**Background**
Furniture makers and their test rooms have to show that a three-seat sofa survives years of sitting. We need a sofa durability testing machine that loads the seats, the backs and one armrest over and over, counts the cycles and records the forces. The buyers are small quality laboratories with one operator. The test room stays closed during a run.

**Goals**
- Load three seats with up to 950 N each, three backs with 400 N each and one armrest with 400 N. The back load acts through the EN 1728 pad face: 250 x 200 mm, curved to a 450 mm radius.
- Run up to 200,000 cycles; 25,000 must fit into four days.
- Take sofas up to 2,200 mm long, 1,000 mm deep, 1,050 mm high and 200 kg. Seats lie 380 to 450 mm above the sofa's feet, 500 to 700 mm apart, and may sink by 150 mm.
- Let the back load be set from upright to 25 degrees, and by 120 mm in height relative to the seat load.
- Show each force to within 1% of its set value.
- End the run if the sofa collapses.

**Constraints**
- Supply: 220 V, 50 Hz, single phase, and compressed air at 0.69 MPa.
- Bay: 3.4 m long, 2.0 m deep, 2.4 m high. Two people must be able to roll the machine into it. Mass below 500 kg.
- On an emergency stop or loss of air, the test loads must come off and nothing heavy may fall.
- Thirty machines a year, at an ex-works price below EUR 12,000.
- The maker is a general machine builder with metal cutting, sheet work, welding, woodwork and plastics machining in house. Suppliers offer castings, mouldings, extrusions, forgings, gears, coatings, circuit boards and the usual drive and control components.

# The design

**Following a cushion that sinks**

A cushion softens during the run, so the machine has to hold a force and let the position drift. A servo screw does the reverse unless a force loop runs around it. I assume about EUR 800 an axis with its drive, so seven would take EUR 5,600, nearly half the price. A regulated air cylinder holds force by nature, and the buyer has air. So I use seven cylinders, and everything set once per sofa is moved by hand.

The back pad could have a frame of its own, but that frame would have to reach over the seat. I put each back cylinder on the seat head instead, where it follows the sitter down. The guides then have to carry the back's reaction.

Each seat gets an 80 mm bore cylinder with 400 mm stroke. The head weighs an estimated 33 kg, so 950 N needs (950 - 324) / 5,027 mm² / 0.9 = 0.14 MPa. Full supply gives 0.69 x 5,027 x 0.9 = 3.1 kN. A 63 bore would also do; the margin costs air, 2.0 litres swept per full stroke against 1.25. Backs and armrest use 50 x 200 cylinders, good for 0.69 x 1,963 x 0.9 = 1.2 kN against 400 N.

**Four rods and a loose coupling**

A piston rod must not take the back's reaction. Four 20 mm hardened rods do, each in two ball bushings 158 mm apart. At full stroke with the back ram level, the load line lies 0.73 m below the lower bushing: 400 x 0.727 = 291 N m. That puts 291 / 0.158 / 4 = 460 N on each upper bushing and 560 N on each lower one, so the long bushing goes below; their dynamic ratings are about 880 and 1,400 N. Bending in a rod is 291,000 / 4 / 785 mm³ = 93 MPa, under half of what such steel bears in fatigue.

I estimate that the top plate still moves 6.5 mm forward under this load. Bolted up solid, it would drag the piston rod along. So the cylinder's extension pushes on a PTFE disc, and its collar sits under a flange with 8 mm of room each way in that direction.

The back unit turns between two uprights with split clamps, and a pin in a blind arc slot limits it to 0 to 30 degrees. The ram lies 25 mm above the pivot, so the back load puts only 400 x 0.025 = 10 N m on the clamps; the ram's own weight comes on top. At 20 degrees the back load also lifts the head by 400 x sin 20° = 137 N, which the seat regulator must make up.

The seat pad hangs on two 12 mm rods that slide in bronze bushes in the cage floor and are clamped in a bar below it. The load cell stands between floor and bar, so the bushes take side load and the cell takes the axial force. Opening the clamps frees the pad to move over 144 mm; washers on the rods catch it. Every pad swivels 17 degrees each way. Disc springs give the joint an estimated 2 N m of friction, so that the back pad doesn't droop between strokes.

**Rails that guide, beams that carry**

The heads must shift sideways to suit the seat pitch. Two 30 mm hollow rails with ball bushing blocks do that easily, but they can't carry the test. Even with their ends held rigid, 950 N at mid-span would bend the pair by 950 x 2,168³ / (192 x 210,000 x 69,200) = 3.5 mm, and there are three heads. Thicker rails would be dear. Instead, two hand levers draw each carriage, on acetal shoes, onto the rear beam and an inner beam; the levers stand 360 mm apart. With seat and back loaded together, the worse lever sees (950 - 324) / 2 + 400 x 0.83 / 0.36 = 1.2 kN.

The armrest unit stays near the rail ends, so it may clamp to the rails alone. Its load line runs through its tilt pivot, and the clamp there has little to hold.

The seat loads close inside the frame, down into the deck and up into the beams. The backs push the sofa rearward with 3 x 400 = 1,200 N at most. One 80 x 40 profile behind its feet takes this, clamped by two levers to the deep joists. The same force racks the frame fore and aft, so each side has two steel braces. Gussets with twelve bolts each stiffen the portals lengthwise.

The stop bar also carries three wand switches behind the sofa's back, in series, which end the run. With two levers out and one plug pulled, it lifts away for loading from the rear.

**Air that presses, air that holds**

Each cylinder has its own proportional regulator and valve, with nothing in the loading line that traps air, so a regulator can lower the force as well as raise it. Pilot air is taken ahead of the regulators; otherwise the valves might not shift at 0.14 MPa. The emergency stop vents every loading chamber. A pilot-operated check valve in each seat cylinder's lower port then shuts, and the trapped air bears the head once it reaches 324 / 4,536 = 0.07 MPa.

The electrics draw about 3 A of the 5 A at 24 V. Mains runs in its own ducts. Each back unit and the armrest unit get their tubes and leads in one sleeve; the seat cylinders' lines run in the front duct and loop to the carriage.

**Thirty a year**

At this number no part pays for a mould or casting pattern. The frame is stock 6063 slotted profile, sawn, drilled and tapped in jigs. A welded frame would need machining under the rails, and it has no slots for later fittings. The carriages and rail risers are laser-cut from 6061 plate. On the seat carriage, the cylinder's seat and the four guide seats are then bored in one set-up, because the rods must run parallel to the piston. Plates with edge clamps or counterbores are milled, and guide housings are turned and bored from both ends. Pads are milled from acetal; a ring pocket takes about 1.3 kg out of each seat pad. Cabinet and console are folded sheet. The deck is 0.5 mm stainless on 9 mm plywood, over nine joists.

Assembly starts with one long rail: the joists slide along it into place, and the other long rail slides over their far ends. The posts are screwed to the end rails on the bench, through 7 mm access holes, and these end frames close the base. Carriages are built aside and threaded onto the rails. In each head the pad rods go through their bushes and line up the clamp bar before it is screwed to the cell. Tubes between the valve and regulator blocks plug in from the front, so each can be changed in place.

**Against the brief**

- Forces: met by calculation, 1.7 kN and 1.2 kN available. Full supply plus the head's weight would put 3.4 kN on a seat's 300 kg cell, which is too much, so the controller has to hold the seat regulators to 0.3 MPa: 0.3 x 5,027 + 324 = 1.8 kN at most, and 0.3 x 5,027 x 0.9 + 324 = 1.7 kN after seal friction.
- Cycle time: full strokes out and back take 1,200 / 200 mm/s = 6 s, or 42 of the 96 hours for 25,000, plus dwell, for which 7.8 s a cycle are left. Speed and the 200,000-cycle life are to be tested.
- Sofa size: met. The opening is 2,740 x 1,195 mm. The stop bar goes back far enough for a 1,000 mm sofa to bear its seat load 280 mm behind the front edge. Seat and back loads share one fore-and-aft position, so a very deep seat has to stand further forward.
- Sofa mass of 200 kg: to be tested with a foot midway between joists, and with one over the middle of a joist, whose sag has to be worked out first.
- Seats: met. As set, the pads clear 522 mm above the deck and reach down to 135 mm. Pitch runs from 344 to 822 mm.
- Back setting: met, 0 to 30 degrees and 144 mm. On a 450 mm seat about 125 mm of that is usable; set any lower, the raised pad no longer clears the cushion.
- EN 1728 pad face: met, 250 x 200 mm at R450.
- Force within 1%: to be tested. The cell's 0.03% is 0.9 N; friction in the bronze bushes is the doubt. At a coefficient of 0.1, 95 N of side load on them uses up the 9.5 N allowed. What a sloping seat puts there must be calculated, and ball bushings fitted if it is more.
- Collapse: switches fitted; their setting is to be tested on each sofa. They only feel the back give way. For a seat that breaks through, each seat cylinder still needs a third switch, set at the deepest allowed sink; the controller has inputs free.
- Counting and recording: not shown. Switches and cells reach the controller, but its program, with the 0.3 MPa limit, is still to be written and tested.
- Supply: met, 120 W and 0.69 MPa.
- Bay: met. 3,045 mm long with the cabinet, about 1,770 mm deep with the stop bar and its brackets fully back, 2,132 mm high with the heads up. The cabinet door is 682 mm wide, so it only opens fully with the machine rolled out. Sofas need the same, unless the bay is open at the rear; the buyer has to be asked.
- Mass: met as drawn, about 450 kg by my tally of the assemblies; the air tank has to fit into the 50 kg left. The first machine gets weighed, and two people try rolling it. Shared equally by four of six castors that is 113 kg each, against 120 kg. Cabinet and console load the front right one more, so its share must be worked out, and stronger castors chosen if it passes 120 kg.
- Safe stop: missed. The cylinder forces vent, but a head that stands on a cushion leaves up to 324 N of its weight there until it is lifted by hand. A head in mid-air can sink until the air trapped under its piston bears it. The light armrest ram has no holding valve and may sink. Before release, the seat cylinders need an air tank that raises the heads on a stop or loss of air. Its size has to be worked out, and so has the valve that lets its air into the lower chambers alone once the supply is vented. The sinking in mid-air is to be tested.
- Price: not costed. Air cylinders, hand settings and stock profile serve it, but parts and hours have to be added up against the EUR 12,000 before release.

There are no guards, so safety rests on the closed room. Its door gets a switch with a contact in each channel of the safety relay, and the start and reset buttons sit in a box outside it, so that nobody is near the pads during a run. The box has an emergency stop too, in series with the door's switch. Switch and box are packed with the machine, on one lead that plugs into a socket in the cabinet's rear wall; with the plug out, the relay stays open and nothing runs. The console keeps the stop button, the emergency stop, the main switch and the touchscreen, which can't start a run. The model has the socket but not the switch and the box, and it doesn't yet have the air tank. The grip of the carriage and stop-bar levers depends on the operator's hand and needs a pull test. The empty left post could take a second armrest unit, but there is no eighth air channel for it.

design.py (build123d, millimetres) builds the pieces and their assembly, and ends with product, the parts list, where each made piece names the folder of its shop programs. Part 1 of 5:

FILE: design.py
"""Three-station pneumatic sofa durability tester."""
import functools
import math
from collections import defaultdict, namedtuple

from build123d import *


SEAT_N, BACK_N, ARM_N, SPECIMEN_N, AIR_BAR = 950, 400, 400, 2000, 6.9

# ---- Frame
WIDTH, DEPTH, HEIGHT = 2900, 1600, 1545
PROFILE, GRID = 80, 40
BASE_Z = 90
DECK_Z = BASE_Z + PROFILE
FRONT_Y, REAR_Y = 160, 920  # front faces of the posts
SPAN = WIDTH - 2 * PROFILE
GAP = REAR_Y - FRONT_Y - PROFILE
MID_Y = REAR_Y - GAP / 2
POST_X = (WIDTH - PROFILE) / 2
POST_YS = (FRONT_Y + GRID, REAR_Y + GRID)
SLOTS = (-GRID / 2, GRID / 2)
CAP_T = 4
POST_L = HEIGHT - CAP_T - DECK_Z
JOIST_L = DEPTH - 2 * PROFILE
SIDE_RAIL_Z = 870
SLOT_W, SLOT_LIP, SLOT_ROOM, SLOT_DEPTH, SLOT_FLOOR = 8.2, 4, 20, 12.6, 11.4  # slot 8, for M8 slot nuts
PROFILE_WALL, PROFILE_R, CORE_D, CORE_TAP = 2, 3, 6.8, 25
ACCESS_D = 7  # for the key that tightens an end screw
END_PLATE_W, END_PLATE_L, END_PLATE_T = 19, 30, 2.5  # under each end screw's head, it spreads 15 kN over the slot's lips at 120 MPa
INNER_JOIST_X, OUTER_JOIST_X, MID_JOIST_X, DEEP_JOIST_X = 40, 1325, 470, 900
JOIST_XS = (INNER_JOIST_X, MID_JOIST_X, DEEP_JOIST_X, OUTER_JOIST_X)
DECK_SKIN, DECK_CORE, DECK_GAP = 0.5, 9, 1  # stainless sheet over birch plywood
DECK_T = DECK_SKIN + DECK_CORE
DECK_W, DECK_L = SPAN / 2 - GRID / 2 - 2 * DECK_GAP, JOIST_L - 2 * DECK_GAP
DECK_PITCH = 188
DECK_SCREWS = [(INNER_JOIST_X, DECK_PITCH * (k - 3.5)) for k in range(8)] + [(OUTER_JOIST_X, DECK_PITCH * k) for k in (-3.5, -1.5, 1.5, 3.5)]
STOP_TRACK = (350, 700)  # the levers of the stop bar slide in a slot of each deck
GUSSET, GUSSET_T, GUSSET_ARC, GUSSET_R = 300, 6, 400, 12
GUSSET_STEPS = (100, 180, 260)
GUSSET_ON_BEAM = [(a, -GRID + s) for a in GUSSET_STEPS for s in SLOTS]
GUSSET_ON_POST = [(GRID + s, -a) for a in GUSSET_STEPS for s in SLOTS]
BAND_L, BAND_H, BAND_T, BAND_FACET = SPAN / 2 - 1, 90, 1.2, 14
BAND_TOP, BAND_FLOOR, BAND_LIP = 76, 50, 20
BAND_SCREWS = [(x, 1.5 * GRID) for x in (-600, 0, 600)]
BAND_LINE = [(BAND_TOP, -BAND_T / 2), (BAND_T / 2, -BAND_T / 2), (BAND_T / 2, BAND_FACET - BAND_H + BAND_T / 2), (BAND_FACET + BAND_T / 2, BAND_T / 2 - BAND_H),
             (BAND_FLOOR, BAND_T / 2 - BAND_H), (BAND_FLOOR, BAND_LIP - BAND_H)]
BRACE_W, BRACE_H, BRACE_WALL, BRACE_ANGLE, BRACE_RISE = 40, 50, 2, 25, 522
BRACE_T, BRACE_FOOT_L, BRACE_PLATE_Z, BRACE_PLATE_H = 6, 290, 630, 174
BRACE_L = BRACE_RISE / math.cos(math.radians(BRACE_ANGLE))
BRACE_START = GAP / 2 - BRACE_T - BRACE_RISE * math.tan(math.radians(BRACE_ANGLE))
BRACE_PLATE_SCREWS = [(s, v) for s in SLOTS for v in (138, 160)]
BRACE_FOOT_SCREWS = [(s, v) for s in SLOTS for v in (-30, 30)]
CASTER_PLATE_W, CASTER_PLATE_L, CASTER_PLATE_T = 160, 145, 8
CASTER_PLATE_SCREWS = [(x, GRID + s) for x in (-60, 66) for s in SLOTS]
CORNER_CASTER, MIDDLE_CASTER, CASTER_Y, FOOT_OFFSET = 5, -22, 45, (42, 75)  # a raised foot stays 5 outside the circle that its wheel sweeps
CASTER_SCREWS = [(x, y) for x in (-23, 23) for y in (-23, 23)]
CASTER_H, WHEEL_D, WHEEL_W, CASTER_TRAIL = BASE_Z - CASTER_PLATE_T, 63, 25, 24
STRIP_LENGTHS = {"Long strip": SPAN, "End strip": DEPTH, "Beam strip": WIDTH - 2 * GUSSET, "Post strip": POST_L, "Post face strip": HEIGHT - GUSSET - DECK_Z,
                 "Low strip": BRACE_PLATE_Z - DECK_Z, "High strip": HEIGHT - PROFILE - SIDE_RAIL_Z - GRID / 2, "Toe strip": FRONT_Y,
                 "Brace strip": (GAP - BRACE_FOOT_L) / 2, "Heel strip": DEPTH - REAR_Y - PROFILE}
STRIP_PLAY = 0.5  # at each end

# ---- Top rails and carriages
LOAD_Y = 760  # the plane of all load lines
RAIL_D, RAIL_L, RAIL_YS = 30, 2280, (-125, 125)
RAIL_WALL = 6  # hollow shafting
SK_H, SK_T, SK_BASE, SK_HOLES = 42, 28, 12, (-32, 32)  # shaft support SK30
SC_H, SC_L, SC_W, SC_HOLES = 30, 72, 78, (-29, 29)  # ball bushing block SC30UU
CROSS_X = RAIL_L / 2 - SK_T
RISER_L, RISER_T = 340, 15
RISER_SCREWS = [(s, y) for s in SLOTS for y in (-55, 55)]
RAIL_Z = HEIGHT + RISER_T + SK_H
END_SUPPORTS = [(x, y) for x in (-SK_T / 2, SK_T / 2) for y in RAIL_YS]
CARRIAGE_Z = RAIL_Z - SC_H
CARRIAGE_W, CARRIAGE_L, CARRIAGE_T, CARRIAGE_EAR = 344, 330, 15, 140
CARRIAGE_WINDOW = (120, 90, 107)  # width, length and y of its two windows
BLOCKS = [(x, y) for x in (-114, 114) for y in RAIL_YS]
BLOCK_SCREWS = [(x + a, y + b) for x, y in BLOCKS for a in SC_HOLES for b in SC_HOLES]
LOCK_Y = REAR_Y + GRID / 2 - LOAD_Y  # two levers draw each carriage onto the rear beam and the inner beam, which carry the test loads
LOCKS, WASHER_T = [(0, -LOCK_Y), (0, LOCK_Y)], 1.6
INNER_Y, INNER_L = LOAD_Y - LOCK_Y - GRID / 2, 2 * CROSS_X - PROFILE  # inner beam
SHOE_L, SHOE_W, SHOE_T, SHOE_SCREWS = 120, 36, CARRIAGE_Z - CARRIAGE_T - HEIGHT, [(-40, 0), (40, 0)]
SPACER_D, SPACER_L, SPACER_PROUD = 9, 6, 0.2  # steel sleeves in the shoes take their screws' preload
ARM_CARRIAGE_W, ARM_CARRIAGE_T = 78, 12
ARM_SUPPORTS = [(x, y) for x in (-25, 25) for y in RAIL_YS]
SHF_BASE, SHF_H, SHF_HOLES = 12, 30, [(0, -32), (0, 32)]  # flanged shaft support SHF30

# ---- Bought cylinders, SC series: bore, stroke, cap side and length, body less stroke, bolt square and size, rod, its thread and shoulder, spigot, port
Air = namedtuple("Air", "bore stroke side cap body square bolt rod thread thread_l shoulder spigot spigot_l port")
BIG = Air(80, 400, 94, 33, 107, 70, 10, 25, 20, 40, 35, 47, 21, 16.66)  # ports G3/8
SMALL = Air(50, 200, 62, 27.5, 93, 48, 6, 20, 16, 32, 25, 38, 15, 13.16)  # ports G1/4
ROD_PITCH, SEAL_SQUEEZE, SWITCH_ENDS = 1.5, 0.75, (-18, 32)  # a magnetic switch, from its sensing spot
SPOUT, PILOT_PORT = (28, 0, 15), (-20, 0, 15)  # where the tubes enter a flow control
Bushing = namedtuple("Bushing", "bore outside length side flange circle screw")
LMK16 = Bushing(16, 28, 70, 37, 6, 38, 4)  # long flanged ball bushing LMK16LUU
LM20_D, LM20_L, LM20L_L = 32, 42, 80  # ball bushings LM20UU and LM20LUU
CIRCLIP_D, CIRCLIP_T, GROOVE_W, GROOVE_LAND = 33.7, 1.2, 1.3, 3  # DIN 472 for a bore of 32
BUSH_D, BUSH_L = 16, 20  # sintered bush 12 x 16 x 20
CELL_H, CELL_W, CELL_T, CELL_THREAD = 76, 51, 19, 12  # S-type load cell
CELL_SPIGOT, RELIEF_D, RELIEF_W = 14, 9.4, 3  # what screws into it, and the undercut at the thread's end
RUN, FORK_PLAY = 0.04, 0.1  # play of a shaft in its bushing or clamp, and of a tongue in its fork
SLIT = 2

# ---- Heads: x, piston out, height of the cage inside, pad lowered
Station = namedtuple("Station", "x out cage drop")
STATIONS = [Station(-670, 194, 258, 0), Station(0, 201, 251, 0), Station(565, 116, 227, 37)]
GUIDE_D, GUIDE_L, GUIDE_SEAT = 20, 1115, 5
GUIDES = [(x, y) for x in (-120, 120) for y in (-50, 50)]
HOUSING_D, HOUSING_BORE, HOUSING_UP, HOUSING_DOWN = 40, 25, 58, 170  # two bushings 158 apart take the backrest's moment, the long one below
HOUSING_FLANGE, HOUSING_FLANGE_T, HOUSING_CIRCLE, BUSHING_SUNK = 64, 8, 53, 4.5
CAGE_W, CAGE_L, TOP_T, FLOOR_T, TOP_CLAMP_X = 304, 140, 22, 20, 141
EXTENSION_D, EXTENSION_L, COLLAR_D, COLLAR_T, TOMMY_D, TOMMY_Z = 30, 255, 42, 6, 8, 200
GLIDE_D, GLIDE_T, GLIDE_PROUD = 20, 5, 1  # the extension pushes through a PTFE disc, which slides and rocks on the top plate
FLANGE_W, FLANGE_L, FLANGE_T, FLANGE_LIFT = 62, 76, 12, 0.5
FLOAT_X, FLOAT_Y = 1.5, 8  # each way; the rated back load moves the top plate 6.5 along y at full stroke
FLANGE_SCREWS = [(x, y) for x in (-24, 24) for y in (-30, 30)]
PAD_ROD_D, PAD_ROD_L, PAD_ROD_XS = 12, 260, (-104, 104)
CATCH_D = 18  # a washer on each rod's top catches the pad when its clamps are opened
BAR_W, BAR_L, BAR_T, BAR_CLAMP_X = 260, 40, 20, 120
CARRIER_W, CARRIER_L, CARRIER_T, CARRIER_Z = 235, 90, 14, -163
SWIVEL_SCREWS = [(-27, 0), (27, 0)]
SWIVEL_W, SWIVEL_FLANGE, TONGUE_T, TONGUE_W, EYE_DROP, EYE_END, CHEEK_T = 70, 8, 20, 24, 34, 12, 7
FORK_L, FORK_RISE, FORK_FLOOR, CHEEK_END = 30, 27, 15, 13
# A pad turns on a shoulder screw in a lined bush. Two disc springs press its tongue between a sleeve and a friction washer with 660 N, which holds 2 N m
PIN_D, PIN_L, PIN_THREAD, PIN_THREAD_L, PIN_HEAD = 10, 40, 8, 13, (16, 7)  # ISO 7379
LINER_D, THRUST_D, THRUST_L, FRICTION_D, FRICTION_T = 12, 16, 10, 22, 1
SPRING_D, SPRING_BORE, SPRING_T, SPRING_FREE = 20, 10.2, 0.8, 1.35  # DIN 2093, series B
FORK_GAP = TONGUE_T + 2 * FRICTION_T
FORK_W = FORK_GAP + 2 * CHEEK_T
SPRING_FITTED = (PIN_L - CHEEK_T - FRICTION_T - TONGUE_T - THRUST_L) / 2
CELL_EYE_D, CELL_EYE_NECK, CELL_EYE_END = 30, 11, 11  # its neck leaves room for the lock nut that sets the swivel level
SEAT_PAD_D, SEAT_PAD_T, SEAT_PAD_R, PAD_EDGE = 340, 45, 700, 12
SEAT_PAD_HOLLOW, BACK_PAD_HOLLOW = (45, 130, 20), (45, 90, 18)  # ring pockets on their backs: radii and depth
BACK_PAD_W, BACK_PAD_H, BACK_PAD_T, BACK_PAD_R = 250, 200, 40, 450  # back pad of EN 1728
UPRIGHT_X, UPRIGHT_T, UPRIGHT_L, UPRIGHT_H, PIVOT_Z, UPRIGHT_CLAMP_Z = 81, 20, 60, 141, 103, 125
UPRIGHT_SCREWS = [(0, -18), (0, 18)]
TILT, TILT_MAX, STOP_R, STOP_D, STOP_SLOT = 20, 30, 35, 8, 8.2
STOP_L, STOP_IN, STOP_SLOT_DEPTH = 40, 22, 16  # the slot is blind, so that the pin can't leave
BLOCK_W, BLOCK_T, BLOCK_UP, BLOCK_DOWN, RAM_UP = 136, 24, 58, 54, 25
BACK_GUIDES = [(-24, -32), (24, -32)]
TRUNNION_D, TRUNNION_COLLAR, TRUNNION_SPIGOT, TRUNNION_IN, TRUNNION_PRESS = 20, 30, 14, 16, 0.05
BACK_GUIDE_D, BACK_GUIDE_L, YOKE_T = 16, 280, 12
ADAPTER_D, BACK_ADAPTER_L, ARM_ADAPTER_L, ADAPTER_FLATS = 28, 40, 64, 24
HANGER_T, HANGER_DROP, HANGER_REACH = 2, 95, 21  # the bracket on a back cylinder's tail that holds the sleeve's fitting
HANGER_LINE = [(-14, -HANGER_T / 2), (-HANGER_DROP, -HANGER_T / 2), (-HANGER_DROP, 2 * HANGER_REACH)]
HANGER_SCREWS = [(s * SMALL.square / 2, -SMALL.square / 2) for s in (-1, 1)]
FITTING_HOLE, FITTING_THREAD_L, FITTING_SEAT, FITTING_L, FITTING_BORE, SLEEVE_D = 20.5, 16, 12, 26, 15.5, 18  # conduit fitting M20 x 1.5

# ---- Armrest unit: x, top of the clevis
POSTS = {"arm": (945, 1322), "spare": (-945, 1287)}
ARM_POST_D, ARM_POST_L = 30, 444
CLEVIS_W, CLEVIS_L, CLEVIS_H, CLEVIS_PIN, CLEVIS_ROOF, CLEVIS_SEAT, ARM_PIN = 50, 62, 70, 52, 28, 6, 12
ARM_EYE_L, ARM_EYE_BASE, EAR_T, EAR_W, EAR_END = 40, 10, 30, 44, 17
ARM_TILT, ARM_OUT = 10, 190
ARM_PLATE_T, ARM_GUIDE_X, ARM_GLAND_X, ARM_YOKE_T = 12, 45, -48, 20
ARM_PAD_W, ARM_PAD_L, ARM_PAD_T, ARM_PAD_R = 110, 100, 20, 6

# ---- Cabinet between the right posts, in its own axes: u to the rear, v up, w outward
BOX_T, CABINET_PLAY = 1.2, 2  # it is screwed to the front post and the side rail, and stands clear of the rear post
CABINET_W, CABINET_H, CABINET_D, PAN_LIP, DOOR_LIP, DOOR_PLAY = GAP - CABINET_PLAY, 570, 220, 15, 15, 1
CABINET_Y, CABINET_Z = MID_Y - CABINET_PLAY / 2, SIDE_RAIL_Z + GRID / 2 + CABINET_H / 2
CABINET_SCREWS = [(v, 1.5 * GRID) for v in (-220, 0, 220)]  # v, w in the front wall
FLOOR_SCREWS = [(-200, GRID / 2), (200, GRID / 2)]  # u, w
DRAINS, DRAIN_D = [(-280, 150), (280, 150)], 6  # u, w
PANEL_FRONT, PANEL_REAR, PANEL_LOW, PANEL_HIGH, PANEL_T, PANEL_STAND = -325, 315, -266, 200, 3, 12
PANEL_SCREWS = [(u, v) for u in (-287, 287) for v in (-222, 185)]
EXIT_V = 236
MAINS_EXIT, TUBE_GROMMET, CONTROL_EXIT, GROMMET_HOLE, GLAND_HOLE = (-317, EXIT_V), (-250, EXIT_V), (-189, EXIT_V), 44, 16.5
SLEEVE_EXITS = [(u, EXIT_V) for u in (126, 168, 210, 252)]
INLET_AT, SOCKET_AT, AIR_AT, EARTH_AT = (-225, 150), (-90, 150), (130, 112), (-150, 150)  # v, w in the rear wall
ROOM_AT = (-66, 110)  # the socket for the room door's switch and the emergency stop, start and reset buttons outside the room
SILENCERS, SILENCER_IN = [(v, 160) for v in (-17, 55, 95)], 21  # all spent air leaves through the rear wall
AIR_SCREWS = [(AIR_AT[0] + 45, AIR_AT[1] + s) for s in (-17, 17)]
LATCH_U, LATCH_PLAY, LATCH_SLOT = -CABINET_W / 2 + 32, 0.6, (0, CABINET_D - 22, 70, 5)  # v, w, length, width
HINGE_VS = (-190, 190)
DOOR_EARTH, FRAME_EARTH = (305, 60), (FRONT_Y + 1.5 * GRID, 1300)  # on the door, and y, z on the post
CHANNELS, CHANNEL_PITCH, CHANNEL_U, VALVE_V, REGULATOR_V = 7, 52, 30, 130, 5
MANIFOLD_SCREWS = [(u, v) for u in (-193, 193) for v in (-15, 15)]
DUMP_AT, DUMP_SCREWS = (280, 0), [(-16, -38), (16, 38)]
DIN_U, DIN_V, DIN_L, DIN_SCREWS = 10, -160, 600, [(-280, 0), (0, 0), (280, 0)]
# Slotted ducts, with the mains in ducts of their own: upright or level, middle, ends, width, and the side on which another duct joins
Duct = namedtuple("Duct", "upright middle start end width side")
DUCT_H, DUCT_WALL, DUCT_PITCH, DUCT_SLOT = 60, 1.5, 14, 8
GEAR_DUCT, TOP_DUCT, MAINS_DUCT = Duct(False, -66, -296, 308, 40, 1), Duct(False, 182, -268, 268, 30, -1), Duct(False, -252, PANEL_FRONT, 254, 25, 1)
RISER_DUCT = Duct(True, -189, GEAR_DUCT.middle + GEAR_DUCT.width / 2, TOP_DUCT.middle - TOP_DUCT.width / 2, 30, 0)
MAINS_RISER = Duct(True, PANEL_FRONT + MAINS_DUCT.width / 2, MAINS_DUCT.middle + MAINS_DUCT.width / 2, 196, MAINS_DUCT.width, 0)
BOARD_AT, BOARD_W, BOARD_L, BOARD_T, BOARD_STAND = (-252, 70), 90, 130, 1.6, 10
BOARD_SUPPLY, BOARD_INPUT, BOARD_OUTPUTS = (-30, -50), (-34, 10), [(36, 14 * (3.5 - k)) for k in range(8)]  # its sockets
BOARD_SCREWS = [(u * (BOARD_W / 2 - 5), v * (BOARD_L / 2 - 5)) for u in (-1, 1) for v in (-1, 1)]

# ---- Console, in its own axes: from the middle of its top edge, x to the right, y up, z toward the operator
CONSOLE_X, CONSOLE_Y, CONSOLE_Z = 1265, 30, 1548
CONSOLE_W, CONSOLE_H, CONSOLE_KINK, CONSOLE_FOOT = 380, 408, 216, 290
CONSOLE_BACK_T = 2
CONSOLE_D = FRONT_Y - GUSSET_T - CONSOLE_Y
CONSOLE_SCREW_XS, CONSOLE_SCREW_Z = (-90, 90), 14
SCREEN_AT, SCREEN_CASE, SCREEN_HOLE, SCREEN_GLASS = (0, -108), (264, 182), (236, 154), (216, 122)
SCREEN_SCREWS = [(x * 100, y * 84) for x in (-1, 1) for y in (-1, 1)]
BEZEL_W, BEZEL_TOP, BEZEL_H, BEZEL_CUT, BEZEL_RIM, BEZEL_T = 292, -4, 262, 42, 11, 6
BEZEL_SCREWS = [(x * (BEZEL_W - BEZEL_RIM) / 2, y) for x in (-1, 1) for y in (-40, -190)]
BUTTON_AT = (0, -223)
ISOLATOR_AT, STOP_AT, PANEL_HOLE = (-38, -370), (48, -370), 22.5  # panel holes for 22 mm devices
CONSOLE_MAINS, CONSOLE_CONTROL, CONSOLE_EARTH = (47, -260), (5, -260), (-90, 60)  # two entries in its back; the earth stud stands in its floor: x and depth

# ---- Specimen, stops and damage sensors
SOFA_X, SOFA_Y, SOFA_L, SEAT_Z, SEAT_SLOPE = -35, 500, 850, 572, 5
# One bar stops the feet of any sofa and carries the damage switches, so that they follow it. With two levers out and one plug pulled it lifts away for loading
STOP_BAR_L, STOP_FOOT_T, STOP_LEVER_L = 2200, 10, 70
STOP_BAR_Y, STOP_BAR_Z = SOFA_Y + SOFA_L + GRID, DECK_Z + DECK_T + STOP_FOOT_T + GRID  # the middle of its top
STOP_LEVERS = [(s * DEEP_JOIST_X, -GRID / 2) for s in (-1, 1)]
SENSOR_XS, SENSOR_BEHIND, SENSOR_POST_L, SENSOR_Z = (-620, -35, 550), 100, 590, 540  # posts behind the sofa's back
SENSOR_FOOT_T, SENSOR_FOOT_SCREWS = 15, [(0, s) for s in SLOTS]
BRACKET_H, BRACKET_T, BRACKET_SCREWS = 60, 3, [(0, -15), (0, 15)]
WAND_REACH, WAND_SET, SWITCH_SCREWS = (45, 165), 85, [(-10, 0), (10, 0)]  # a wand stands so far ahead of its post: least and most, and as set

# ---- Screws: pitch, clearance hole, counterbore, head of ISO 4762 and ISO 7380, key, nut. Those of the frame, carriages, heads and armrest unit are set with thread locker.
PITCH = {3: 0.5, 4: 0.7, 5: 0.8, 6: 1, 8: 1.25, 10: 1.5, 12: 1.75}
CLEAR = {3: 3.4, 4: 4.5, 5: 5.5, 6: 6.6, 8: 9, 10: 11, 12: 13}
SINK = {5: 10, 6: 11, 8: 15, 10: 18, 12: 20}
CAP_HEAD = {3: 5.5, 4: 7, 5: 8.5, 6: 10, 8: 13, 10: 16, 12: 18}
BUTTON_HEAD = {4: 7.6, 5: 9.5, 6: 10.5, 8: 14}
KEY = {3: 2.5, 4: 3, 5: 4, 6: 5, 8: 6, 10: 8, 12: 10}
THIN_NUT = {12: (18, 6), 16: (24, 8), 20: (30, 10)}
STANDOFF_D = {3: 4.2, 6: 8.75}
CLINCH = {4: (5.4, 7.9), 5: (6.4, 8.7)}  # self-clinching nuts: hole and body
LEAD_IN, BURR, DRILL_POINT = 0.5, 0.3, 140

RIGHT, LEFT, BACK, FORE, UP, DOWN = (1, 0, 0), (-1, 0, 0), (0, 1, 0), (0, -1, 0), (0, 0, 1), (0, 0, -1)
ON = (Align.CENTER, Align.CENTER, Align.MIN)


# ======================================================================== Features
Bore = namedtuple("Bore", "kind at way d depth through pitch tapped", defaults=(True, 0, 0))
_bores, _threads = [], []


def piece(build):
    """A piece's function: the shape keeps the list of its holes and threads."""
    @functools.cache
    @functools.wraps(build)
    def built(*sizes):
        _bores.clear()
        _threads.clear()
        part = build(*sizes)
        part.bores, part.threads = tuple(_bores), list(_threads)
        return part
    return built


def level(points, z):
    return [(x, y, z) for x, y in points]


def square(side, about=(0, 0)):
    return [(about[0] + a * side / 2, about[1] + b * side / 2) for a in (-1, 1) for b in (-1, 1)]


def flange_holes(bushing, places=((0, 0),)):
    return [p for about in places for p in square(bushing.circle / math.sqrt(2), about)]


def mouths(points, way, inward=0):
    return Locations(*[Plane(Vector(p) + Vector(way) * inward, z_dir=way) for p in points])


def peg(points, way, d, length, mode=Mode.ADD):
    with mouths(points, way):
        Cylinder(d / 2, length, align=ON, mode=mode)


def block(x0, x1, y0, y1, z0, z1, mode=Mode.ADD):
    with Locations((x0, y0, z0)):
        Box(x1 - x0, y1 - y0, z1 - z0, align=Align.MIN, mode=mode)


def thread(points, way, d, length, pitch=None, male=False):
    _threads.extend({"male": male, "d": d, "pitch": pitch or PITCH[d], "from": list(p), "to": list(Vector(p) + Vector(way) * length)} for p in points)


def drill_point(points, way, d, depth):
    with mouths(points, way, depth):
        Cone(d / 2, 0, d / 2 / math.tan(math.radians(DRILL_POINT / 2)), align=ON, mode=Mode.SUBTRACT)


def drill(points, way, d, depth, through=True):
    peg(points, way, d, depth, Mode.SUBTRACT)
    _bores.extend(Bore("drill", p, way, d, depth, through) for p in points)


def sink(points, way, d, depth):
    """A counterbore."""
    peg(points, way, d, depth, Mode.SUBTRACT)
    _bores.extend(Bore("sink", p, way, d, depth, False) for p in points)


def seat(points, way, d, depth, through=True):
    """A bore H7 with a lead-in; a blind one has a flat floor."""
    peg(points, way, d, depth, Mode.SUBTRACT)
    with mouths(points, way):
        Cone(d / 2 + LEAD_IN, d / 2, LEAD_IN, align=ON, mode=Mode.SUBTRACT)
    _bores.extend(Bore("seat", p, way, d, depth, through) for p in points)


def tap(points, way, d, length, through=False, pitch=None):
    """A tapped hole; a blind one is drilled three pitches deeper."""
    pitch = pitch or PITCH[d]
    core, depth = round(d - pitch + 0.01, 1), length + 3 * pitch * (not through)
    peg(points, way, d, length, Mode.SUBTRACT)
    if not through:
        peg(points, way, core, depth, Mode.SUBTRACT)
        drill_point(points, way, core, depth)
    thread(points, way, d, length, pitch)
    _bores.extend(Bore("tap", p, way, core, depth, through, pitch, (d, length)) for p in points)


def tapped(points, way, d, length, pitch=None):
    """A tapped hole of a bought part."""
    peg(points, way, d, length, Mode.SUBTRACT)
    thread(points, way, d, length, pitch)


def screw_hole(points, way, size, depth, sunk=0):
    drill(points, way, CLEAR[size], depth)
    if sunk:
        sink(points, way, SINK[size], sunk)


def clamp_hole(points, way, size, to_slit, sunk, tap_length, through=False):
    """For the screw that draws a slit shut: clear up to the slit, tapped beyond it."""
    drill(points, way, CLEAR[size], to_slit - SLIT / 2, through=False)
    if sunk:
        sink(points, way, SINK[size], sunk)
    tap([tuple(Vector(p) + Vector(way) * (to_slit + SLIT / 2)) for p in points], way, size, tap_length, through)


def folded(line, t, r, length):
    """A strip of sheet along x whose middle follows the (y, z) line, with inside radius r."""
    with BuildSketch(Plane.YZ) as section:
        with BuildLine():
            FilletPolyline(*line, radius=r + t / 2)
        trace(line_width=t)
    extrude(section.sketch, amount=length / 2, both=True)


def inset(corners, by):
    """A polygon's corners, counter-clockwise, with every side moved inward."""
    points, out = [Vector(*c) for c in corners], []
    for a, b, c in zip(points[-1:] + points[:-1], points, points[1:] + points[:1]):
        m, n = (Vector(UP).cross(q - p).normalized() for p, q in ((a, b), (b, c)))
        out.append(tuple(b + (m + n) * (by / (1 + m.dot(n))))[:2])
    return out


def tray_sides(corners, t):
    """For each side of a tray: the ends of its bend, and how far its wall runs on past them toward the next wall."""
    base, inner = [Vector(*p) for p in inset(corners, 2 * t)], [Vector(*p) for p in inset(corners, t)]
    for k, a in enumerate(base):
        n = (k + 1) % len(base)
        along = (base[n] - a).normalized()
        a, b = a + along * t / 2, base[n] - along * t / 2
        yield a, b, (a - inner[k]).dot(along) - 0.2, (inner[n] - b).dot(along) - 0.2


def tray(corners, t, height, sides=None):
    """A sheet on z = 0 with walls folded up along its sides, at an inside radius of one thickness."""
    with BuildSketch() as base:
        Polygon(*inset(corners, 2 * t), align=None)
    extrude(base.sketch, amount=t)
    for k, (a, b, before, after) in enumerate(tray_sides(corners, t)):
        if sides is None or k in sides:
            along = (b - a).normalized()
            across = Plane(a, x_dir=along.cross(Vector(UP)), z_dir=-along)
            with BuildSketch(across) as bend:
                with Locations((0, 2 * t)):
                    Circle(2 * t)
                    Circle(t, mode=Mode.SUBTRACT)
                Rectangle(2 * t, 2 * t, align=Align.MIN, mode=Mode.INTERSECT)
            extrude(bend.sketch, amount=(b - a).length, dir=along)
            with BuildSketch(across.offset(before)) as wall:
                with Locations((t, 2 * t)):
                    Rectangle(t, height - 2 * t, align=Align.MIN)
            extrude(wall.sketch, amount=(b - a).length + before + after, dir=along)


def oblong(w, h):
    return [(-w / 2, -h / 2), (w / 2, -h / 2), (w / 2, h / 2), (-w / 2, h / 2)]


def swing(end, half, floor):
    """Degrees that a square-ended tongue turns until its corner meets the floor of its fork."""
    return math.degrees(math.asin(floor / math.hypot(end, half)) - math.atan2(end, half))


# ======================================================================== Frame
def cores(w, h):
    return [(x, y) for x in (SLOTS if w > GRID else (0,)) for y in (SLOTS if h > GRID else (0,))]


@functools.cache
def profile_section(w, h):
    """Light slotted profile on the 40 grid."""
    slot = [(SLOT_W / 2, 1), (SLOT_W / 2, -SLOT_LIP), (SLOT_ROOM / 2, -SLOT_LIP), (SLOT_ROOM / 2, -2 * SLOT_LIP), (SLOT_FLOOR / 2, -SLOT_DEPTH)]
    neck = (GRID - SLOT_ROOM) / 2 - PROFILE_WALL
    with BuildSketch() as section:
        RectangleRounded(w, h, PROFILE_R)
        for turn in (0, 90, 180, 270):
            along, out = (w, h / 2) if turn % 180 == 0 else (h, w / 2)
            with Locations(Rot(0, 0, turn)):
                with Locations(*[(s, out) for s in (SLOTS if along > GRID else (0,))]):
                    Polygon(*slot[::-1], *[(-x, y) for x, y in slot], align=None, mode=Mode.SUBTRACT)
                if along > GRID:
                    room = [(neck + 5, -1), (neck + 5, out - 14.2), (neck, out - 8.8), (neck, out - PROFILE_WALL)]
                    Polygon(*room, *[(-x, y) for x, y in room[::-1]], align=None, mode=Mode.SUBTRACT)
        if min(w, h) > GRID:
            Circle(21.5, mode=Mode.SUBTRACT)
        with GridLocations(w - 10, h - 10, 2, 2):
            RectangleRounded(6, 6, 1, mode=Mode.SUBTRACT)
        with Locations(*cores(w, h)):
            Circle(CORE_D / 2, mode=Mode.SUBTRACT)
    return section.sketch


def member(w, h, length, ends, across_x=(), across_y=()):
    """A length of profile along z, its cores tapped M8 at the ends named, with access holes at (offset, z)."""
    with BuildPart() as part:
        extrude(profile_section(w, h), amount=length)
        for end in ends:
            tap(level(cores(w, h), end * length), DOWN if end else UP, 8, CORE_TAP)
        if across_x:
            drill([(-w / 2, y, z) for y, z in across_x], RIGHT, ACCESS_D, w)
        if across_y:
            drill([(x, -h / 2, z) for x, z in across_y], BACK, ACCESS_D, h)
    return part.part


@piece
def make_end_rail():
    return member(PROFILE, PROFILE, DEPTH, (), [(a, y + b) for y in (GRID, DEPTH - GRID) for a, b in square(GRID)], [(a, y + b) for y in POST_YS for a, b in square(GRID)])


@piece
def make_long_rail():
    holes = [(GRID / 2, 0)] + [(GRID / 2, s * x) for x in JOIST_XS for s in (-1, 1)] + [(-GRID / 2, s * DEEP_JOIST_X) for s in (-1, 1)]
    return member(PROFILE, PROFILE, SPAN, (0, 1), [(y, SPAN / 2 + x) for y, x in holes])


@piece
def make_post():
    top = [(a, HEIGHT - GRID - DECK_Z + b) for a, b in square(GRID)]
    return member(PROFILE, PROFILE, POST_L, (0,), top, top + [(s, SIDE_RAIL_Z - DECK_Z) for s in SLOTS])


@piece
def make_beam():
    return member(PROFILE, PROFILE, SPAN, (0, 1), [(a, SPAN / 2 + s * CROSS_X + b) for s in (-1, 1) for a, b in square(GRID)])


@piece
def make_cross_member():
    return member(PROFILE, PROFILE, GAP, (0, 1))


@piece
def make_rail_bearer():
    return member(PROFILE, PROFILE, GAP, (0, 1), [(a, INNER_Y - FRONT_Y - PROFILE + b) for a, b in square(GRID)])


@piece
def make_inner_beam():
    return member(PROFILE, PROFILE, INNER_L, (0, 1))


@piece
def make_side_rail():
    return member(GRID, GRID, GAP, (0, 1))


@piece
def make_joist():
    return member(GRID, GRID, JOIST_L, (0, 1))


@piece
def make_deep_joist():
    return member(GRID, PROFILE, JOIST_L, (0, 1))


@functools.cache
def strip_section():
    """Cover strip for slot 8: two legs with barbs behind the slot's lips."""
    half, barb = SLOT_W / 2, 0.45
    side = [(half, 0), (half, -SLOT_LIP), (half + barb, -SLOT_LIP), (half + barb, -SLOT_LIP - 0.4), (half - 0.3, -6.5), (half - 1, -6.5), (half - 1, -1)]
    with BuildSketch() as section:
        Polygon(*side[::-1], *[(-x, y) for x, y in side], align=None)
    return section.sketch


@piece
def make_strip(length):
    with BuildPart() as part:
        extrude(strip_section(), amount=length - 2 * STRIP_PLAY)
    return part.part


@piece
def make_gusset():
    with BuildPart() as part:
        with BuildSketch() as outline:
            with BuildLine():
                Polyline((GUSSET, -PROFILE), (GUSSET, 0), (0, 0), (0, -GUSSET), (PROFILE, -GUSSET))
                RadiusArc((PROFILE, -GUSSET), (GUSSET, -PROFILE), GUSSET_ARC)
            make_face()
            fillet(outline.vertices().sort_by_distance((0, 0, 0))[0], GUSSET_R)
            fillet([v for v in outline.vertices() if max(v.X, -v.Y) > GUSSET - 1], 2)
        extrude(amount=GUSSET_T)
        screw_hole(level(GUSSET_ON_BEAM + GUSSET_ON_POST, GUSSET_T), DOWN, 8, GUSSET_T)
    return part.part


@piece
def make_band():
    """Half of the blue duct under a beam, open toward the inside of the frame."""
    with BuildPart() as part:
        folded(BAND_LINE, BAND_T, BAND_T, BAND_L)
        screw_hole(level(BAND_SCREWS, 0), DOWN, 6, BAND_T)
    return part.part


@piece
def make_brace():
    slope = math.tan(math.radians(BRACE_ANGLE))
    with BuildPart() as part:
        with BuildSketch(Plane.XY.offset(-BRACE_W)):
            RectangleRounded(BRACE_W, BRACE_H, 2 * BRACE_WALL)
            RectangleRounded(BRACE_W - 2 * BRACE_WALL, BRACE_H - 2 * BRACE_WALL, BRACE_WALL, mode=Mode.SUBTRACT)
        extrude(amount=BRACE_L + 3 * BRACE_W)
        split(bisect_by=Plane((0, 0, 0), z_dir=(-slope, 0, 1)))
        split(bisect_by=Plane((0, 0, BRACE_L), z_dir=(-1, 0, -slope)))
    return part.part


@piece
def make_brace_plate():
    with BuildPart() as part:
        with BuildSketch():
            RectangleRounded(PROFILE, BRACE_PLATE_H, 2, align=(Align.CENTER, Align.MIN))
        extrude(amount=BRACE_T)
        screw_hole(level(BRACE_PLATE_SCREWS, BRACE_T), DOWN, 8, BRACE_T)
    return part.part


@piece
def make_brace_foot():
    with BuildPart() as part:
        with BuildSketch():
            RectangleRounded(PROFILE, BRACE_FOOT_L, 2)
        extrude(amount=BRACE_T)
        screw_hole(level(BRACE_FOOT_SCREWS, BRACE_T), DOWN, 8, BRACE_T)
        drill([(0, s * BRACE_START, BRACE_T) for s in (-1, 1)], DOWN, 8, BRACE_T)  # vents of the tubes
    return part.part


def deck_outline():
    """x runs out from the middle of the base."""
    return [(x + (SPAN + GRID) / 4, y) for x, y in oblong(DECK_W, DECK_L)]


def deck_openings(t, rear):
    screw_hole(level(DECK_SCREWS, t), DOWN, 6, t)
    with BuildSketch() as track:
        with Locations((DEEP_JOIST_X, rear * sum(STOP_TRACK) / 2)):
            SlotCenterToCenter(STOP_TRACK[1] - STOP_TRACK[0], CLEAR[8], rotation=90)
    extrude(track.sketch, amount=t, mode=Mode.SUBTRACT)


@piece
def make_deck_sheet(rear):
    """Its face is z = 0, and its rims cover the board's edges; rear is the sign of y at the stop bar."""
    with BuildPart() as part:
        tray(deck_outline(), DECK_SKIN, DECK_CORE)
        deck_openings(DECK_SKIN, rear)
    return part.part


@piece
def make_deck_board():
    with BuildPart() as part:
        with BuildSketch():
            Polygon(*inset(deck_outline(), DECK_SKIN + DECK_GAP), align=None)
        extrude(amount=DECK_CORE)
        deck_openings(DECK_CORE, 1)
    return part.part


@piece
def make_caster_plate(caster_x):
    with BuildPart() as part:
        with BuildSketch():
            RectangleRounded(CASTER_PLATE_W, CASTER_PLATE_L, 3, align=(Align.CENTER, Align.MIN))
        extrude(amount=CASTER_PLATE_T)
        screw_hole(level(CASTER_PLATE_SCREWS, CASTER_PLATE_T), DOWN, 8, CASTER_PLATE_T)
        tap([(caster_x + x, CASTER_Y + y, CASTER_PLATE_T) for x, y in CASTER_SCREWS], DOWN, 6, CASTER_PLATE_T, through=True)
        tap([(caster_x + FOOT_OFFSET[0], CASTER_Y + FOOT_OFFSET[1], CASTER_PLATE_T)], DOWN, 12, CASTER_PLATE_T, through=True)
    return part.part


@piece
def make_stop_bar():
    with BuildPart() as part:
        extrude(profile_section(GRID, PROFILE), amount=STOP_BAR_L)
        drill([(GRID / 2, -y, STOP_BAR_L / 2 + x) for x, y in STOP_LEVERS], LEFT, CLEAR[8], GRID)
    return part.part


@piece
def make_stop_foot():
    """It lifts the stop bar over the deck's screw heads."""
    with BuildPart() as part:
        with BuildSketch():
            RectangleRounded(PROFILE, PROFILE, 5)
        extrude(amount=STOP_FOOT_T)
        screw_hole([(0, -GRID / 2, 0)], UP, 8, STOP_FOOT_T)
        screw_hole([(0, GRID / 2, 0)], UP, 6, STOP_FOOT_T, 6.5)
    return part.part


@piece
def make_sensor_post():
    return member(GRID, GRID, SENSOR_POST_L, (0,))


@piece
def make_sensor_foot():
    """It lies across the stop bar and holds the post behind it."""
    with BuildPart() as part:
        with BuildSketch():
            with Locations((0, (SENSOR_BEHIND - GRID / 2) / 2)):
                RectangleRounded(GRID, SENSOR_BEHIND + 1.5 * GRID, 3)
        extrude(amount=SENSOR_FOOT_T)
        screw_hole([(0, SENSOR_BEHIND, 0)], UP, 8, SENSOR_FOOT_T, 9)
        screw_hole(level(SENSOR_FOOT_SCREWS, 0), UP, 8, SENSOR_FOOT_T)
    return part.part


@piece
def make_sensor_bracket():
    """The switch stands at x = 0; two slots let it be set toward the sofa's back."""
    near, far = WAND_REACH
    with BuildPart() as part:
        with BuildSketch():
            with Locations((far / 2, 0)):
                RectangleRounded(far + GRID, BRACKET_H, 5)
            with Locations(*[((near + far) / 2, y) for _, y in BRACKET_SCREWS]):
                SlotCenterToCenter(far - near, CLEAR[6], mode=Mode.SUBTRACT)
        extrude(amount=BRACKET_T)
        screw_hole(level(SWITCH_SCREWS, BRACKET_T), DOWN, 4, BRACKET_T)
    return part.part


# ======================================================================== Rails and carriages
def shaft(d, length, screw=0, depth=0, wall=0, both=False):
    """Hardened, chromed shafting as sold, chamfered, with a tapped hole at z = 0 or at both ends."""
    with BuildPart() as part:
        Cylinder((d - RUN) / 2, length, align=ON)
        chamfer(part.edges().filter_by(GeomType.CIRCLE), BURR if length > 1000 else LEAD_IN)
        if screw:
            tap([(0, 0, 0)], UP, screw, depth)
        if both:
            tap([(0, 0, length)], DOWN, screw, depth)
        if wall:
            Cylinder(d / 2 - wall, length, align=ON, mode=Mode.SUBTRACT)
    return part.part


@piece
def make_rail():
    return shaft(RAIL_D, RAIL_L, wall=RAIL_WALL)


@piece
def make_guide_rod():
    return shaft(GUIDE_D, GUIDE_L, 8, 22)


@piece
def make_pad_rod():
    return shaft(PAD_ROD_D, PAD_ROD_L, 6, 16, both=True)


@piece
def make_back_guide():
    return shaft(BACK_GUIDE_D, BACK_GUIDE_L, 8, 18)


@piece
def make_arm_post():
    return shaft(ARM_POST_D, ARM_POST_L, 10, 22)


def support_screws(supports):
    return [(x, y + s) for x, y in supports for s in SK_HOLES]


@piece
def make_riser():
    with BuildPart() as part:
        with BuildSketch():
            RectangleRounded(PROFILE, RISER_L, 3)
        extrude(amount=RISER_T)
        screw_hole(level(RISER_SCREWS, RISER_T), DOWN, 8, RISER_T)
        tap(level(support_screws(END_SUPPORTS), RISER_T), DOWN, 8, RISER_T, through=True)
    return part.part


def housing_screws(places=((0, 0),)):
    return [p for about in places for p in square(HOUSING_CIRCLE / math.sqrt(2), about)]


@piece
def make_carriage():
    """Its top is z = 0. It hangs under four ball bushing blocks and carries the seat cylinder and the guide housings."""
    with BuildPart() as part:
        with BuildSketch() as outline:
            Rectangle(CARRIAGE_W, CARRIAGE_L)
            Rectangle(CARRIAGE_EAR, 2 * LOCK_Y + GRID)
            fillet(outline.vertices(), 12)
            with GridLocations(0, 2 * CARRIAGE_WINDOW[2], 1, 2):
                RectangleRounded(*CARRIAGE_WINDOW[:2], 12, mode=Mode.SUBTRACT)
        extrude(amount=-CARRIAGE_T)
        seat([(0, 0, 0)], DOWN, BIG.spigot, CARRIAGE_T)
        seat(level(GUIDES, 0), DOWN, HOUSING_D, CARRIAGE_T)
        tap(level(housing_screws(GUIDES), 0), DOWN, 5, CARRIAGE_T, through=True)
        tap([(x + a, y + b, 0) for x, y in LOCKS for a, b in SHOE_SCREWS], DOWN, 6, CARRIAGE_T, through=True)
        screw_hole(level(square(BIG.square), 0), DOWN, BIG.bolt, CARRIAGE_T)
        screw_hole(level(BLOCK_SCREWS + LOCKS, 0), DOWN, 8, CARRIAGE_T)
    return part.part


@piece
def make_shoe():
    """It slides on a beam at z = 0."""
    with BuildPart() as part:
        with BuildSketch():
            RectangleRounded(SHOE_L, SHOE_W, 5)
        extrude(amount=SHOE_T)
        screw_hole([(0, 0, 0)], UP, 8, SHOE_T)
        drill(level(SHOE_SCREWS, 0), UP, SPACER_D + 0.2, SHOE_T)
        sink(level(SHOE_SCREWS, 0), UP, SINK[6], SHOE_T - SPACER_L + SPACER_PROUD)
    return part.part


def housing_ends():
    """Each mouth, the way in, and its bushing's name and length."""
    return ((0, 0, HOUSING_UP), DOWN, "Guide bushing", LM20_L), ((0, 0, -HOUSING_DOWN), UP, "Long guide bushing", LM20L_L)


@piece
def make_guide_housing():
    """Its flange stands on z = 0; each end takes a ball bushing behind a circlip."""
    with BuildPart() as part:
        Cylinder(HOUSING_FLANGE / 2, HOUSING_FLANGE_T, align=ON)
        peg([(0, 0, HOUSING_UP)], DOWN, HOUSING_D - RUN, HOUSING_UP + HOUSING_DOWN)
        ends = part.edges().filter_by(GeomType.CIRCLE).sort_by(Axis.Z)
        chamfer([ends[0], ends[-1]], LEAD_IN)
        peg([(0, 0, HOUSING_UP)], DOWN, HOUSING_BORE, HOUSING_UP + HOUSING_DOWN, Mode.SUBTRACT)
        for end, way, _, length in housing_ends():
            seat([end], way, LM20_D, length + BUSHING_SUNK, through=False)
            peg([Vector(end) + Vector(way) * GROOVE_LAND], way, CIRCLIP_D, GROOVE_W, Mode.SUBTRACT)
        screw_hole(level(housing_screws(), HOUSING_FLANGE_T), DOWN, 5, HOUSING_FLANGE_T)
    return part.part


@piece
def make_arm_carriage():
    with BuildPart() as part:
        with BuildSketch():
            RectangleRounded(ARM_CARRIAGE_W, RISER_L, 3)
        extrude(amount=-ARM_CARRIAGE_T)
        sink([(0, 0, 0)], DOWN, ARM_POST_D + 2, ARM_CARRIAGE_T)
        tap(level(support_screws(ARM_SUPPORTS) + SHF_HOLES, 0), DOWN, 8, ARM_CARRIAGE_T, through=True)
    return part.part


# ======================================================================== Head
@piece
def make_extension():
    with BuildPart() as part:
        Cylinder(COLLAR_D / 2, COLLAR_T, align=ON)
        Cylinder(EXTENSION_D / 2, EXTENSION_L, align=ON)
        chamfer(part.edges().sort_by(Axis.Z)[-1], 1)
        tap([(0, 0, EXTENSION_L)], DOWN, BIG.thread, 33, pitch=ROD_PITCH)
        drill([(0, EXTENSION_D / 2, TOMMY_Z)], FORE, TOMMY_D, EXTENSION_D)  # for a tommy bar
        sink([(0, 0, 0)], UP, GLIDE_D, GLIDE_T - GLIDE_PROUD)
    return part.part


def flange_rooms():
    """Width and depth of the oblong rooms for the collar and the stem."""
    return (COLLAR_D + 2 * FLOAT_X, GLIDE_PROUD + COLLAR_T + FLANGE_LIFT), (EXTENSION_D + 2 * FLOAT_X, FLANGE_T)


@piece
def make_flange():
    """Holds the extension's collar down, and lets the head give way under it without bending the piston rod."""
    with BuildPart() as part:
        with BuildSketch():
            RectangleRounded(FLANGE_W, FLANGE_L, 7)
        extrude(amount=FLANGE_T)
        for width, depth in flange_rooms():
            with BuildSketch():
                SlotCenterToCenter(2 * (FLOAT_Y - FLOAT_X), width, rotation=90)
            extrude(amount=depth, mode=Mode.SUBTRACT)
        screw_hole(level(FLANGE_SCREWS, 0), UP, 5, FLANGE_T)
    return part.part


@piece
def make_top_plate():
    with BuildPart() as part:
        with BuildSketch():
            RectangleRounded(CAGE_W, CAGE_L, 3)
        extrude(amount=TOP_T)
        seat(level(GUIDES, TOP_T), DOWN, GUIDE_D, TOP_T)
        for x, y in GUIDES:
            block(*sorted((x, 2 * x)), y - SLIT / 2, y + SLIT / 2, 0, TOP_T, Mode.SUBTRACT)
        for side in (-1, 1):
            clamp_hole([(s * TOP_CLAMP_X, side * CAGE_L / 2, TOP_T / 2) for s in (-1, 1)], (0, -side, 0), 6, CAGE_L / 2 - GUIDES[-1][1], 7, 19)
        tap(level(FLANGE_SCREWS, TOP_T), DOWN, 5, 15)
    return part.part


@piece
def make_cage_floor():
    """Its top is z = 0."""
    with BuildPart() as part:
        with BuildSketch():
            RectangleRounded(CAGE_W, CAGE_L, 3)
        extrude(amount=-FLOOR_T)
        seat(level(GUIDES, 0), DOWN, GUIDE_D, GUIDE_SEAT, through=False)
        seat([(x, 0, 0) for x in PAD_ROD_XS], DOWN, BUSH_D, FLOOR_T)
        screw_hole([(0, 0, 0)], DOWN, CELL_THREAD, FLOOR_T, 12)
        screw_hole(level(GUIDES + [(s * UPRIGHT_X, y) for s in (-1, 1) for _, y in UPRIGHT_SCREWS], -FLOOR_T), UP, 8, FLOOR_T, 8.5)
    return part.part


@piece
def make_clamp_bar():
    with BuildPart() as part:
        with BuildSketch():
            RectangleRounded(BAR_W, BAR_L, 3)
        extrude(amount=-BAR_T)
        seat([(x, 0, 0) for x in PAD_ROD_XS], DOWN, PAD_ROD_D, BAR_T)
        drill([(0, 0, -BAR_T)], UP, CELL_THREAD + 1.5, BAR_T)  # wider than the floor's hole, so that the rods and not the screw place the bar
        sink([(0, 0, -BAR_T)], UP, SINK[CELL_THREAD], 12)
        for x in PAD_ROD_XS:
            block(*sorted((x, 2 * x)), -SLIT / 2, SLIT / 2, -BAR_T, 0, Mode.SUBTRACT)
        clamp_hole([(s * BAR_CLAMP_X, BAR_L / 2, -BAR_T / 2) for s in (-1, 1)], FORE, 6, BAR_L / 2, 7, (BAR_L - SLIT) / 2, through=True)
    return part.part


@piece
def make_pad_carrier():
    with BuildPart() as part:
        with BuildSketch() as outline:
            end = CARRIER_W / 2
            Polygon((end, -14), (end, 14), (0, CARRIER_L / 2), (-end, 14), (-end, -14), (0, -CARRIER_L / 2), align=None)
            fillet([v for v in outline.vertices() if abs(v.X) < 1], 150)
            fillet([v for v in outline.vertices() if abs(v.X) > end - 1], 12)
        extrude(amount=-CARRIER_T)
        screw_hole([(x, 0, -CARRIER_T) for x in PAD_ROD_XS], UP, 6, CARRIER_T, 6.5)
        tap(level(SWIVEL_SCREWS, -CARRIER_T), UP, 6, CARRIER_T, through=True)
    return part.part


@piece
def make_seat_eye():
    """Upper half of the seat pad's swivel; the load line is +z, the pin lies along x."""
    with BuildPart() as part:
        Box(SWIVEL_W, TONGUE_W, SWIVEL_FLANGE, align=ON)
        Box(TONGUE_T, TONGUE_W, EYE_DROP + EYE_END, align=ON)
        screw_hole(level(SWIVEL_SCREWS, SWIVEL_FLANGE), DOWN, 6, SWIVEL_FLANGE)
        seat([(TONGUE_T / 2, 0, EYE_DROP)], LEFT, LINER_D, TONGUE_T)
    return part.part

def cell_spigot(z, way, length):
    """A thread for the load cell that stands on a shoulder at z, with its undercut."""
    root = Vector(0, 0, z) + Vector(way) * RELIEF_W
    peg([(0, 0, z)], way, RELIEF_D, RELIEF_W)
    peg([root], way, CELL_THREAD, length - RELIEF_W - 1)
    with mouths([root], way, length - RELIEF_W - 1):
        Cone(CELL_THREAD / 2, CELL_THREAD / 2 - 1, 1, align=ON)
    thread([tuple(root)], way, CELL_THREAD, length - RELIEF_W, male=True)


@piece
def make_cell_eye():
    """The load cell's face is z = 0."""
    with BuildPart() as part:
        peg([(0, 0, CELL_EYE_NECK)], UP, CELL_EYE_D, EYE_DROP + CELL_EYE_END - CELL_EYE_NECK)
        Box(TONGUE_T, 2 * CELL_EYE_D, 2 * EYE_DROP, align=ON, mode=Mode.INTERSECT)
        cell_spigot(CELL_EYE_NECK, DOWN, CELL_EYE_NECK + CELL_SPIGOT - 1)
        seat([(TONGUE_T / 2, 0, EYE_DROP)], LEFT, LINER_D, TONGUE_T)
    return part.part


@piece
def make_fork():
    """Stands on the pad's back at z = 0; the tongue's corners meet its floor. One cheek takes the pin, the other its thrust sleeve."""
    with BuildPart() as part:
        Box(SWIVEL_W, FORK_L, SWIVEL_FLANGE, align=ON)
        Box(FORK_W, FORK_L, FORK_RISE + CHEEK_END, align=ON)
        block(-FORK_GAP / 2, FORK_GAP / 2, -FORK_L, FORK_L, FORK_RISE - FORK_FLOOR, 2 * FORK_RISE, Mode.SUBTRACT)
        screw_hole(level(SWIVEL_SCREWS, SWIVEL_FLANGE), DOWN, 6, SWIVEL_FLANGE)
        seat([(-FORK_W / 2, 0, FORK_RISE)], RIGHT, THRUST_D, CHEEK_T)
        seat([(FORK_GAP / 2, 0, FORK_RISE)], RIGHT, PIN_D, CHEEK_T)
    return part.part


def crown(half, thick, radius):
    """Half of a pad's section: its back on y = 0, its face a crown that runs into the rounded edge."""
    turn = math.asin((half - PAD_EDGE) / (radius - PAD_EDGE))
    point = lambda r, a: (r * math.sin(a), thick - radius + r * math.cos(a))
    rim = (half, point(radius - PAD_EDGE, turn)[1])
    return point(radius, turn), rim


@piece
def make_seat_pad():
    """Its back is z = 0; the crowned face points to +z."""
    blend, rim = crown(SEAT_PAD_D / 2, SEAT_PAD_T, SEAT_PAD_R)
    inner, outer, depth = SEAT_PAD_HOLLOW
    with BuildPart() as part:
        with BuildSketch(Plane.XZ):
            with BuildLine():
                Polyline((0, SEAT_PAD_T), (0, 0), (inner, 0), (inner, depth), (outer, depth), (outer, 0), (rim[0], 0), rim)
                RadiusArc(rim, blend, -PAD_EDGE)
                RadiusArc(blend, (0, SEAT_PAD_T), -SEAT_PAD_R)
            make_face()
        revolve(axis=Axis.Z)
        tap(level(SWIVEL_SCREWS, 0), UP, 6, 16)
    return part.part


@piece
def make_back_pad():
    with BuildPart() as part:
        Box(BACK_PAD_W, BACK_PAD_H, BACK_PAD_T + 1, align=ON)
        with Locations((0, 0, BACK_PAD_T - BACK_PAD_R)):
            Cylinder(BACK_PAD_R, 2 * BACK_PAD_H, rotation=(90, 0, 0), mode=Mode.INTERSECT)
        fillet([e for e in part.edges() if e.center().Z > 1], PAD_EDGE)
        inner, outer, depth = BACK_PAD_HOLLOW
        with BuildSketch():
            Circle(outer)
            Circle(inner, mode=Mode.SUBTRACT)
        extrude(amount=depth, mode=Mode.SUBTRACT)
        tap(level(SWIVEL_SCREWS, 0), UP, 6, 16)
    return part.part


def stop_arc():
    """Start, middle and end of the slot in which the tilt's stop pin runs, as (y, z)."""
    return [(-STOP_R * math.sin(a), PIVOT_Z - STOP_R * math.cos(a)) for a in (math.radians(TILT_MAX * k / 2) for k in range(3))]


@piece
def make_upright(with_stop):
    with BuildPart() as part:
        with BuildSketch(Plane.YZ) as outline:
            Rectangle(UPRIGHT_L, UPRIGHT_H, align=(Align.CENTER, Align.MIN))
            fillet(outline.vertices().group_by(Axis.Y)[-1], 4)
        extrude(amount=UPRIGHT_T / 2, both=True)
        if with_stop:
            with BuildSketch(Plane.YZ.offset(UPRIGHT_T / 2)):
                with BuildLine(mode=Mode.PRIVATE) as track:
                    ThreePointArc(*stop_arc())
                SlotArc(track.edge(), STOP_SLOT)
            extrude(amount=STOP_SLOT_DEPTH, dir=LEFT, mode=Mode.SUBTRACT)
        seat([(UPRIGHT_T / 2, 0, PIVOT_Z)], LEFT, TRUNNION_D, UPRIGHT_T)
        block(-UPRIGHT_T, UPRIGHT_T, -SLIT / 2, SLIT / 2, PIVOT_Z, UPRIGHT_H, Mode.SUBTRACT)
        clamp_hole([(0, -UPRIGHT_L / 2, UPRIGHT_CLAMP_Z)], BACK, 8, UPRIGHT_L / 2, 9, 21)
        tap(level(UPRIGHT_SCREWS, 0), UP, 8, 22)
    return part.part


@piece
def make_trunnion_block():
    """The pivot is the x axis, y points up, and the ram leaves toward +z."""
    face = BLOCK_T / 2
    with BuildPart() as part:
        with BuildSketch():
            with Locations((0, (BLOCK_UP - BLOCK_DOWN) / 2)):
                RectangleRounded(BLOCK_W, BLOCK_UP + BLOCK_DOWN, 12)
        extrude(amount=face, both=True)
        seat([(0, RAM_UP, -face)], UP, SMALL.spigot, BLOCK_T)
        seat(level(BACK_GUIDES, face), DOWN, LMK16.outside, BLOCK_T)
        screw_hole(level(square(SMALL.square, (0, RAM_UP)), face), DOWN, SMALL.bolt, BLOCK_T, 7)
        tap(level(flange_holes(LMK16, BACK_GUIDES), face), DOWN, LMK16.screw, 11)
        for side in (-1, 1):
            seat([(side * BLOCK_W / 2, 0, 0)], (-side, 0, 0), TRUNNION_SPIGOT, TRUNNION_IN + 2, through=False)
        seat([(BLOCK_W / 2, -STOP_R, 0)], LEFT, STOP_D - 0.03, STOP_IN, through=False)
    return part.part


def trunnion_steps():
    """(diameter, length) from the knurled end, which is pressed into the block."""
    return [(TRUNNION_SPIGOT + TRUNNION_PRESS, TRUNNION_IN), (TRUNNION_COLLAR, UPRIGHT_X - (UPRIGHT_T + BLOCK_W) / 2 - 0.1), (TRUNNION_D - RUN, UPRIGHT_T)]


@piece
def make_trunnion():
    with BuildPart() as part:
        z = -TRUNNION_IN
        for d, length in trunnion_steps():
            peg([(0, 0, z)], UP, d, length)
            z += length
        ends = part.edges().filter_by(GeomType.CIRCLE).sort_by(Axis.Z)
        chamfer([ends[0], ends[-1]], 1)
    return part.part


@piece
def make_yoke():
    with BuildPart() as part:
        with BuildSketch() as outline:
            (x, y), rim = BACK_GUIDES[1], 13
            Polygon((-x - rim, y - rim), (x + rim, y - rim), (x + rim, y + rim), (rim + 3, RAM_UP + rim + 5), (-rim - 3, RAM_UP + rim + 5), (-x - rim, y + rim), align=None)
            fillet(outline.vertices(), 10)
        extrude(amount=YOKE_T)
        drill([(0, RAM_UP, 0)], UP, SMALL.thread + 0.5, YOKE_T)
        seat(level(BACK_GUIDES, 0), UP, BACK_GUIDE_D, 2, through=False)
        screw_hole(level(BACK_GUIDES, 0), UP, 8, YOKE_T)
    return part.part


@piece
def make_adapter(length):
    """Joins a piston rod's M16 x 1.5 to a load cell, on whose face it is screwed tight."""
    with BuildPart() as part:
        Cylinder(ADAPTER_D / 2, length, align=ON)
        chamfer(part.edges().filter_by(GeomType.CIRCLE), 1)
        tap([(0, 0, 0)], UP, SMALL.thread, 15, pitch=ROD_PITCH)
        cell_spigot(length, UP, CELL_SPIGOT)
        for side in (-1, 1):
            block(*sorted((side * ADAPTER_FLATS / 2, side * ADAPTER_D)), -ADAPTER_D, ADAPTER_D, length - 14, length, Mode.SUBTRACT)
    return part.part


@piece
def make_sleeve_bracket():
    """It hangs on a back cylinder's tail, which is z = 0."""
    with BuildPart() as part:
        folded(HANGER_LINE, HANGER_T, HANGER_T, SMALL.side)
        screw_hole(level(HANGER_SCREWS, 0), DOWN, SMALL.bolt, HANGER_T)
        drill([(0, HANGER_T / 2 - HANGER_DROP, HANGER_REACH)], FORE, FITTING_HOLE, HANGER_T)
    return part.part
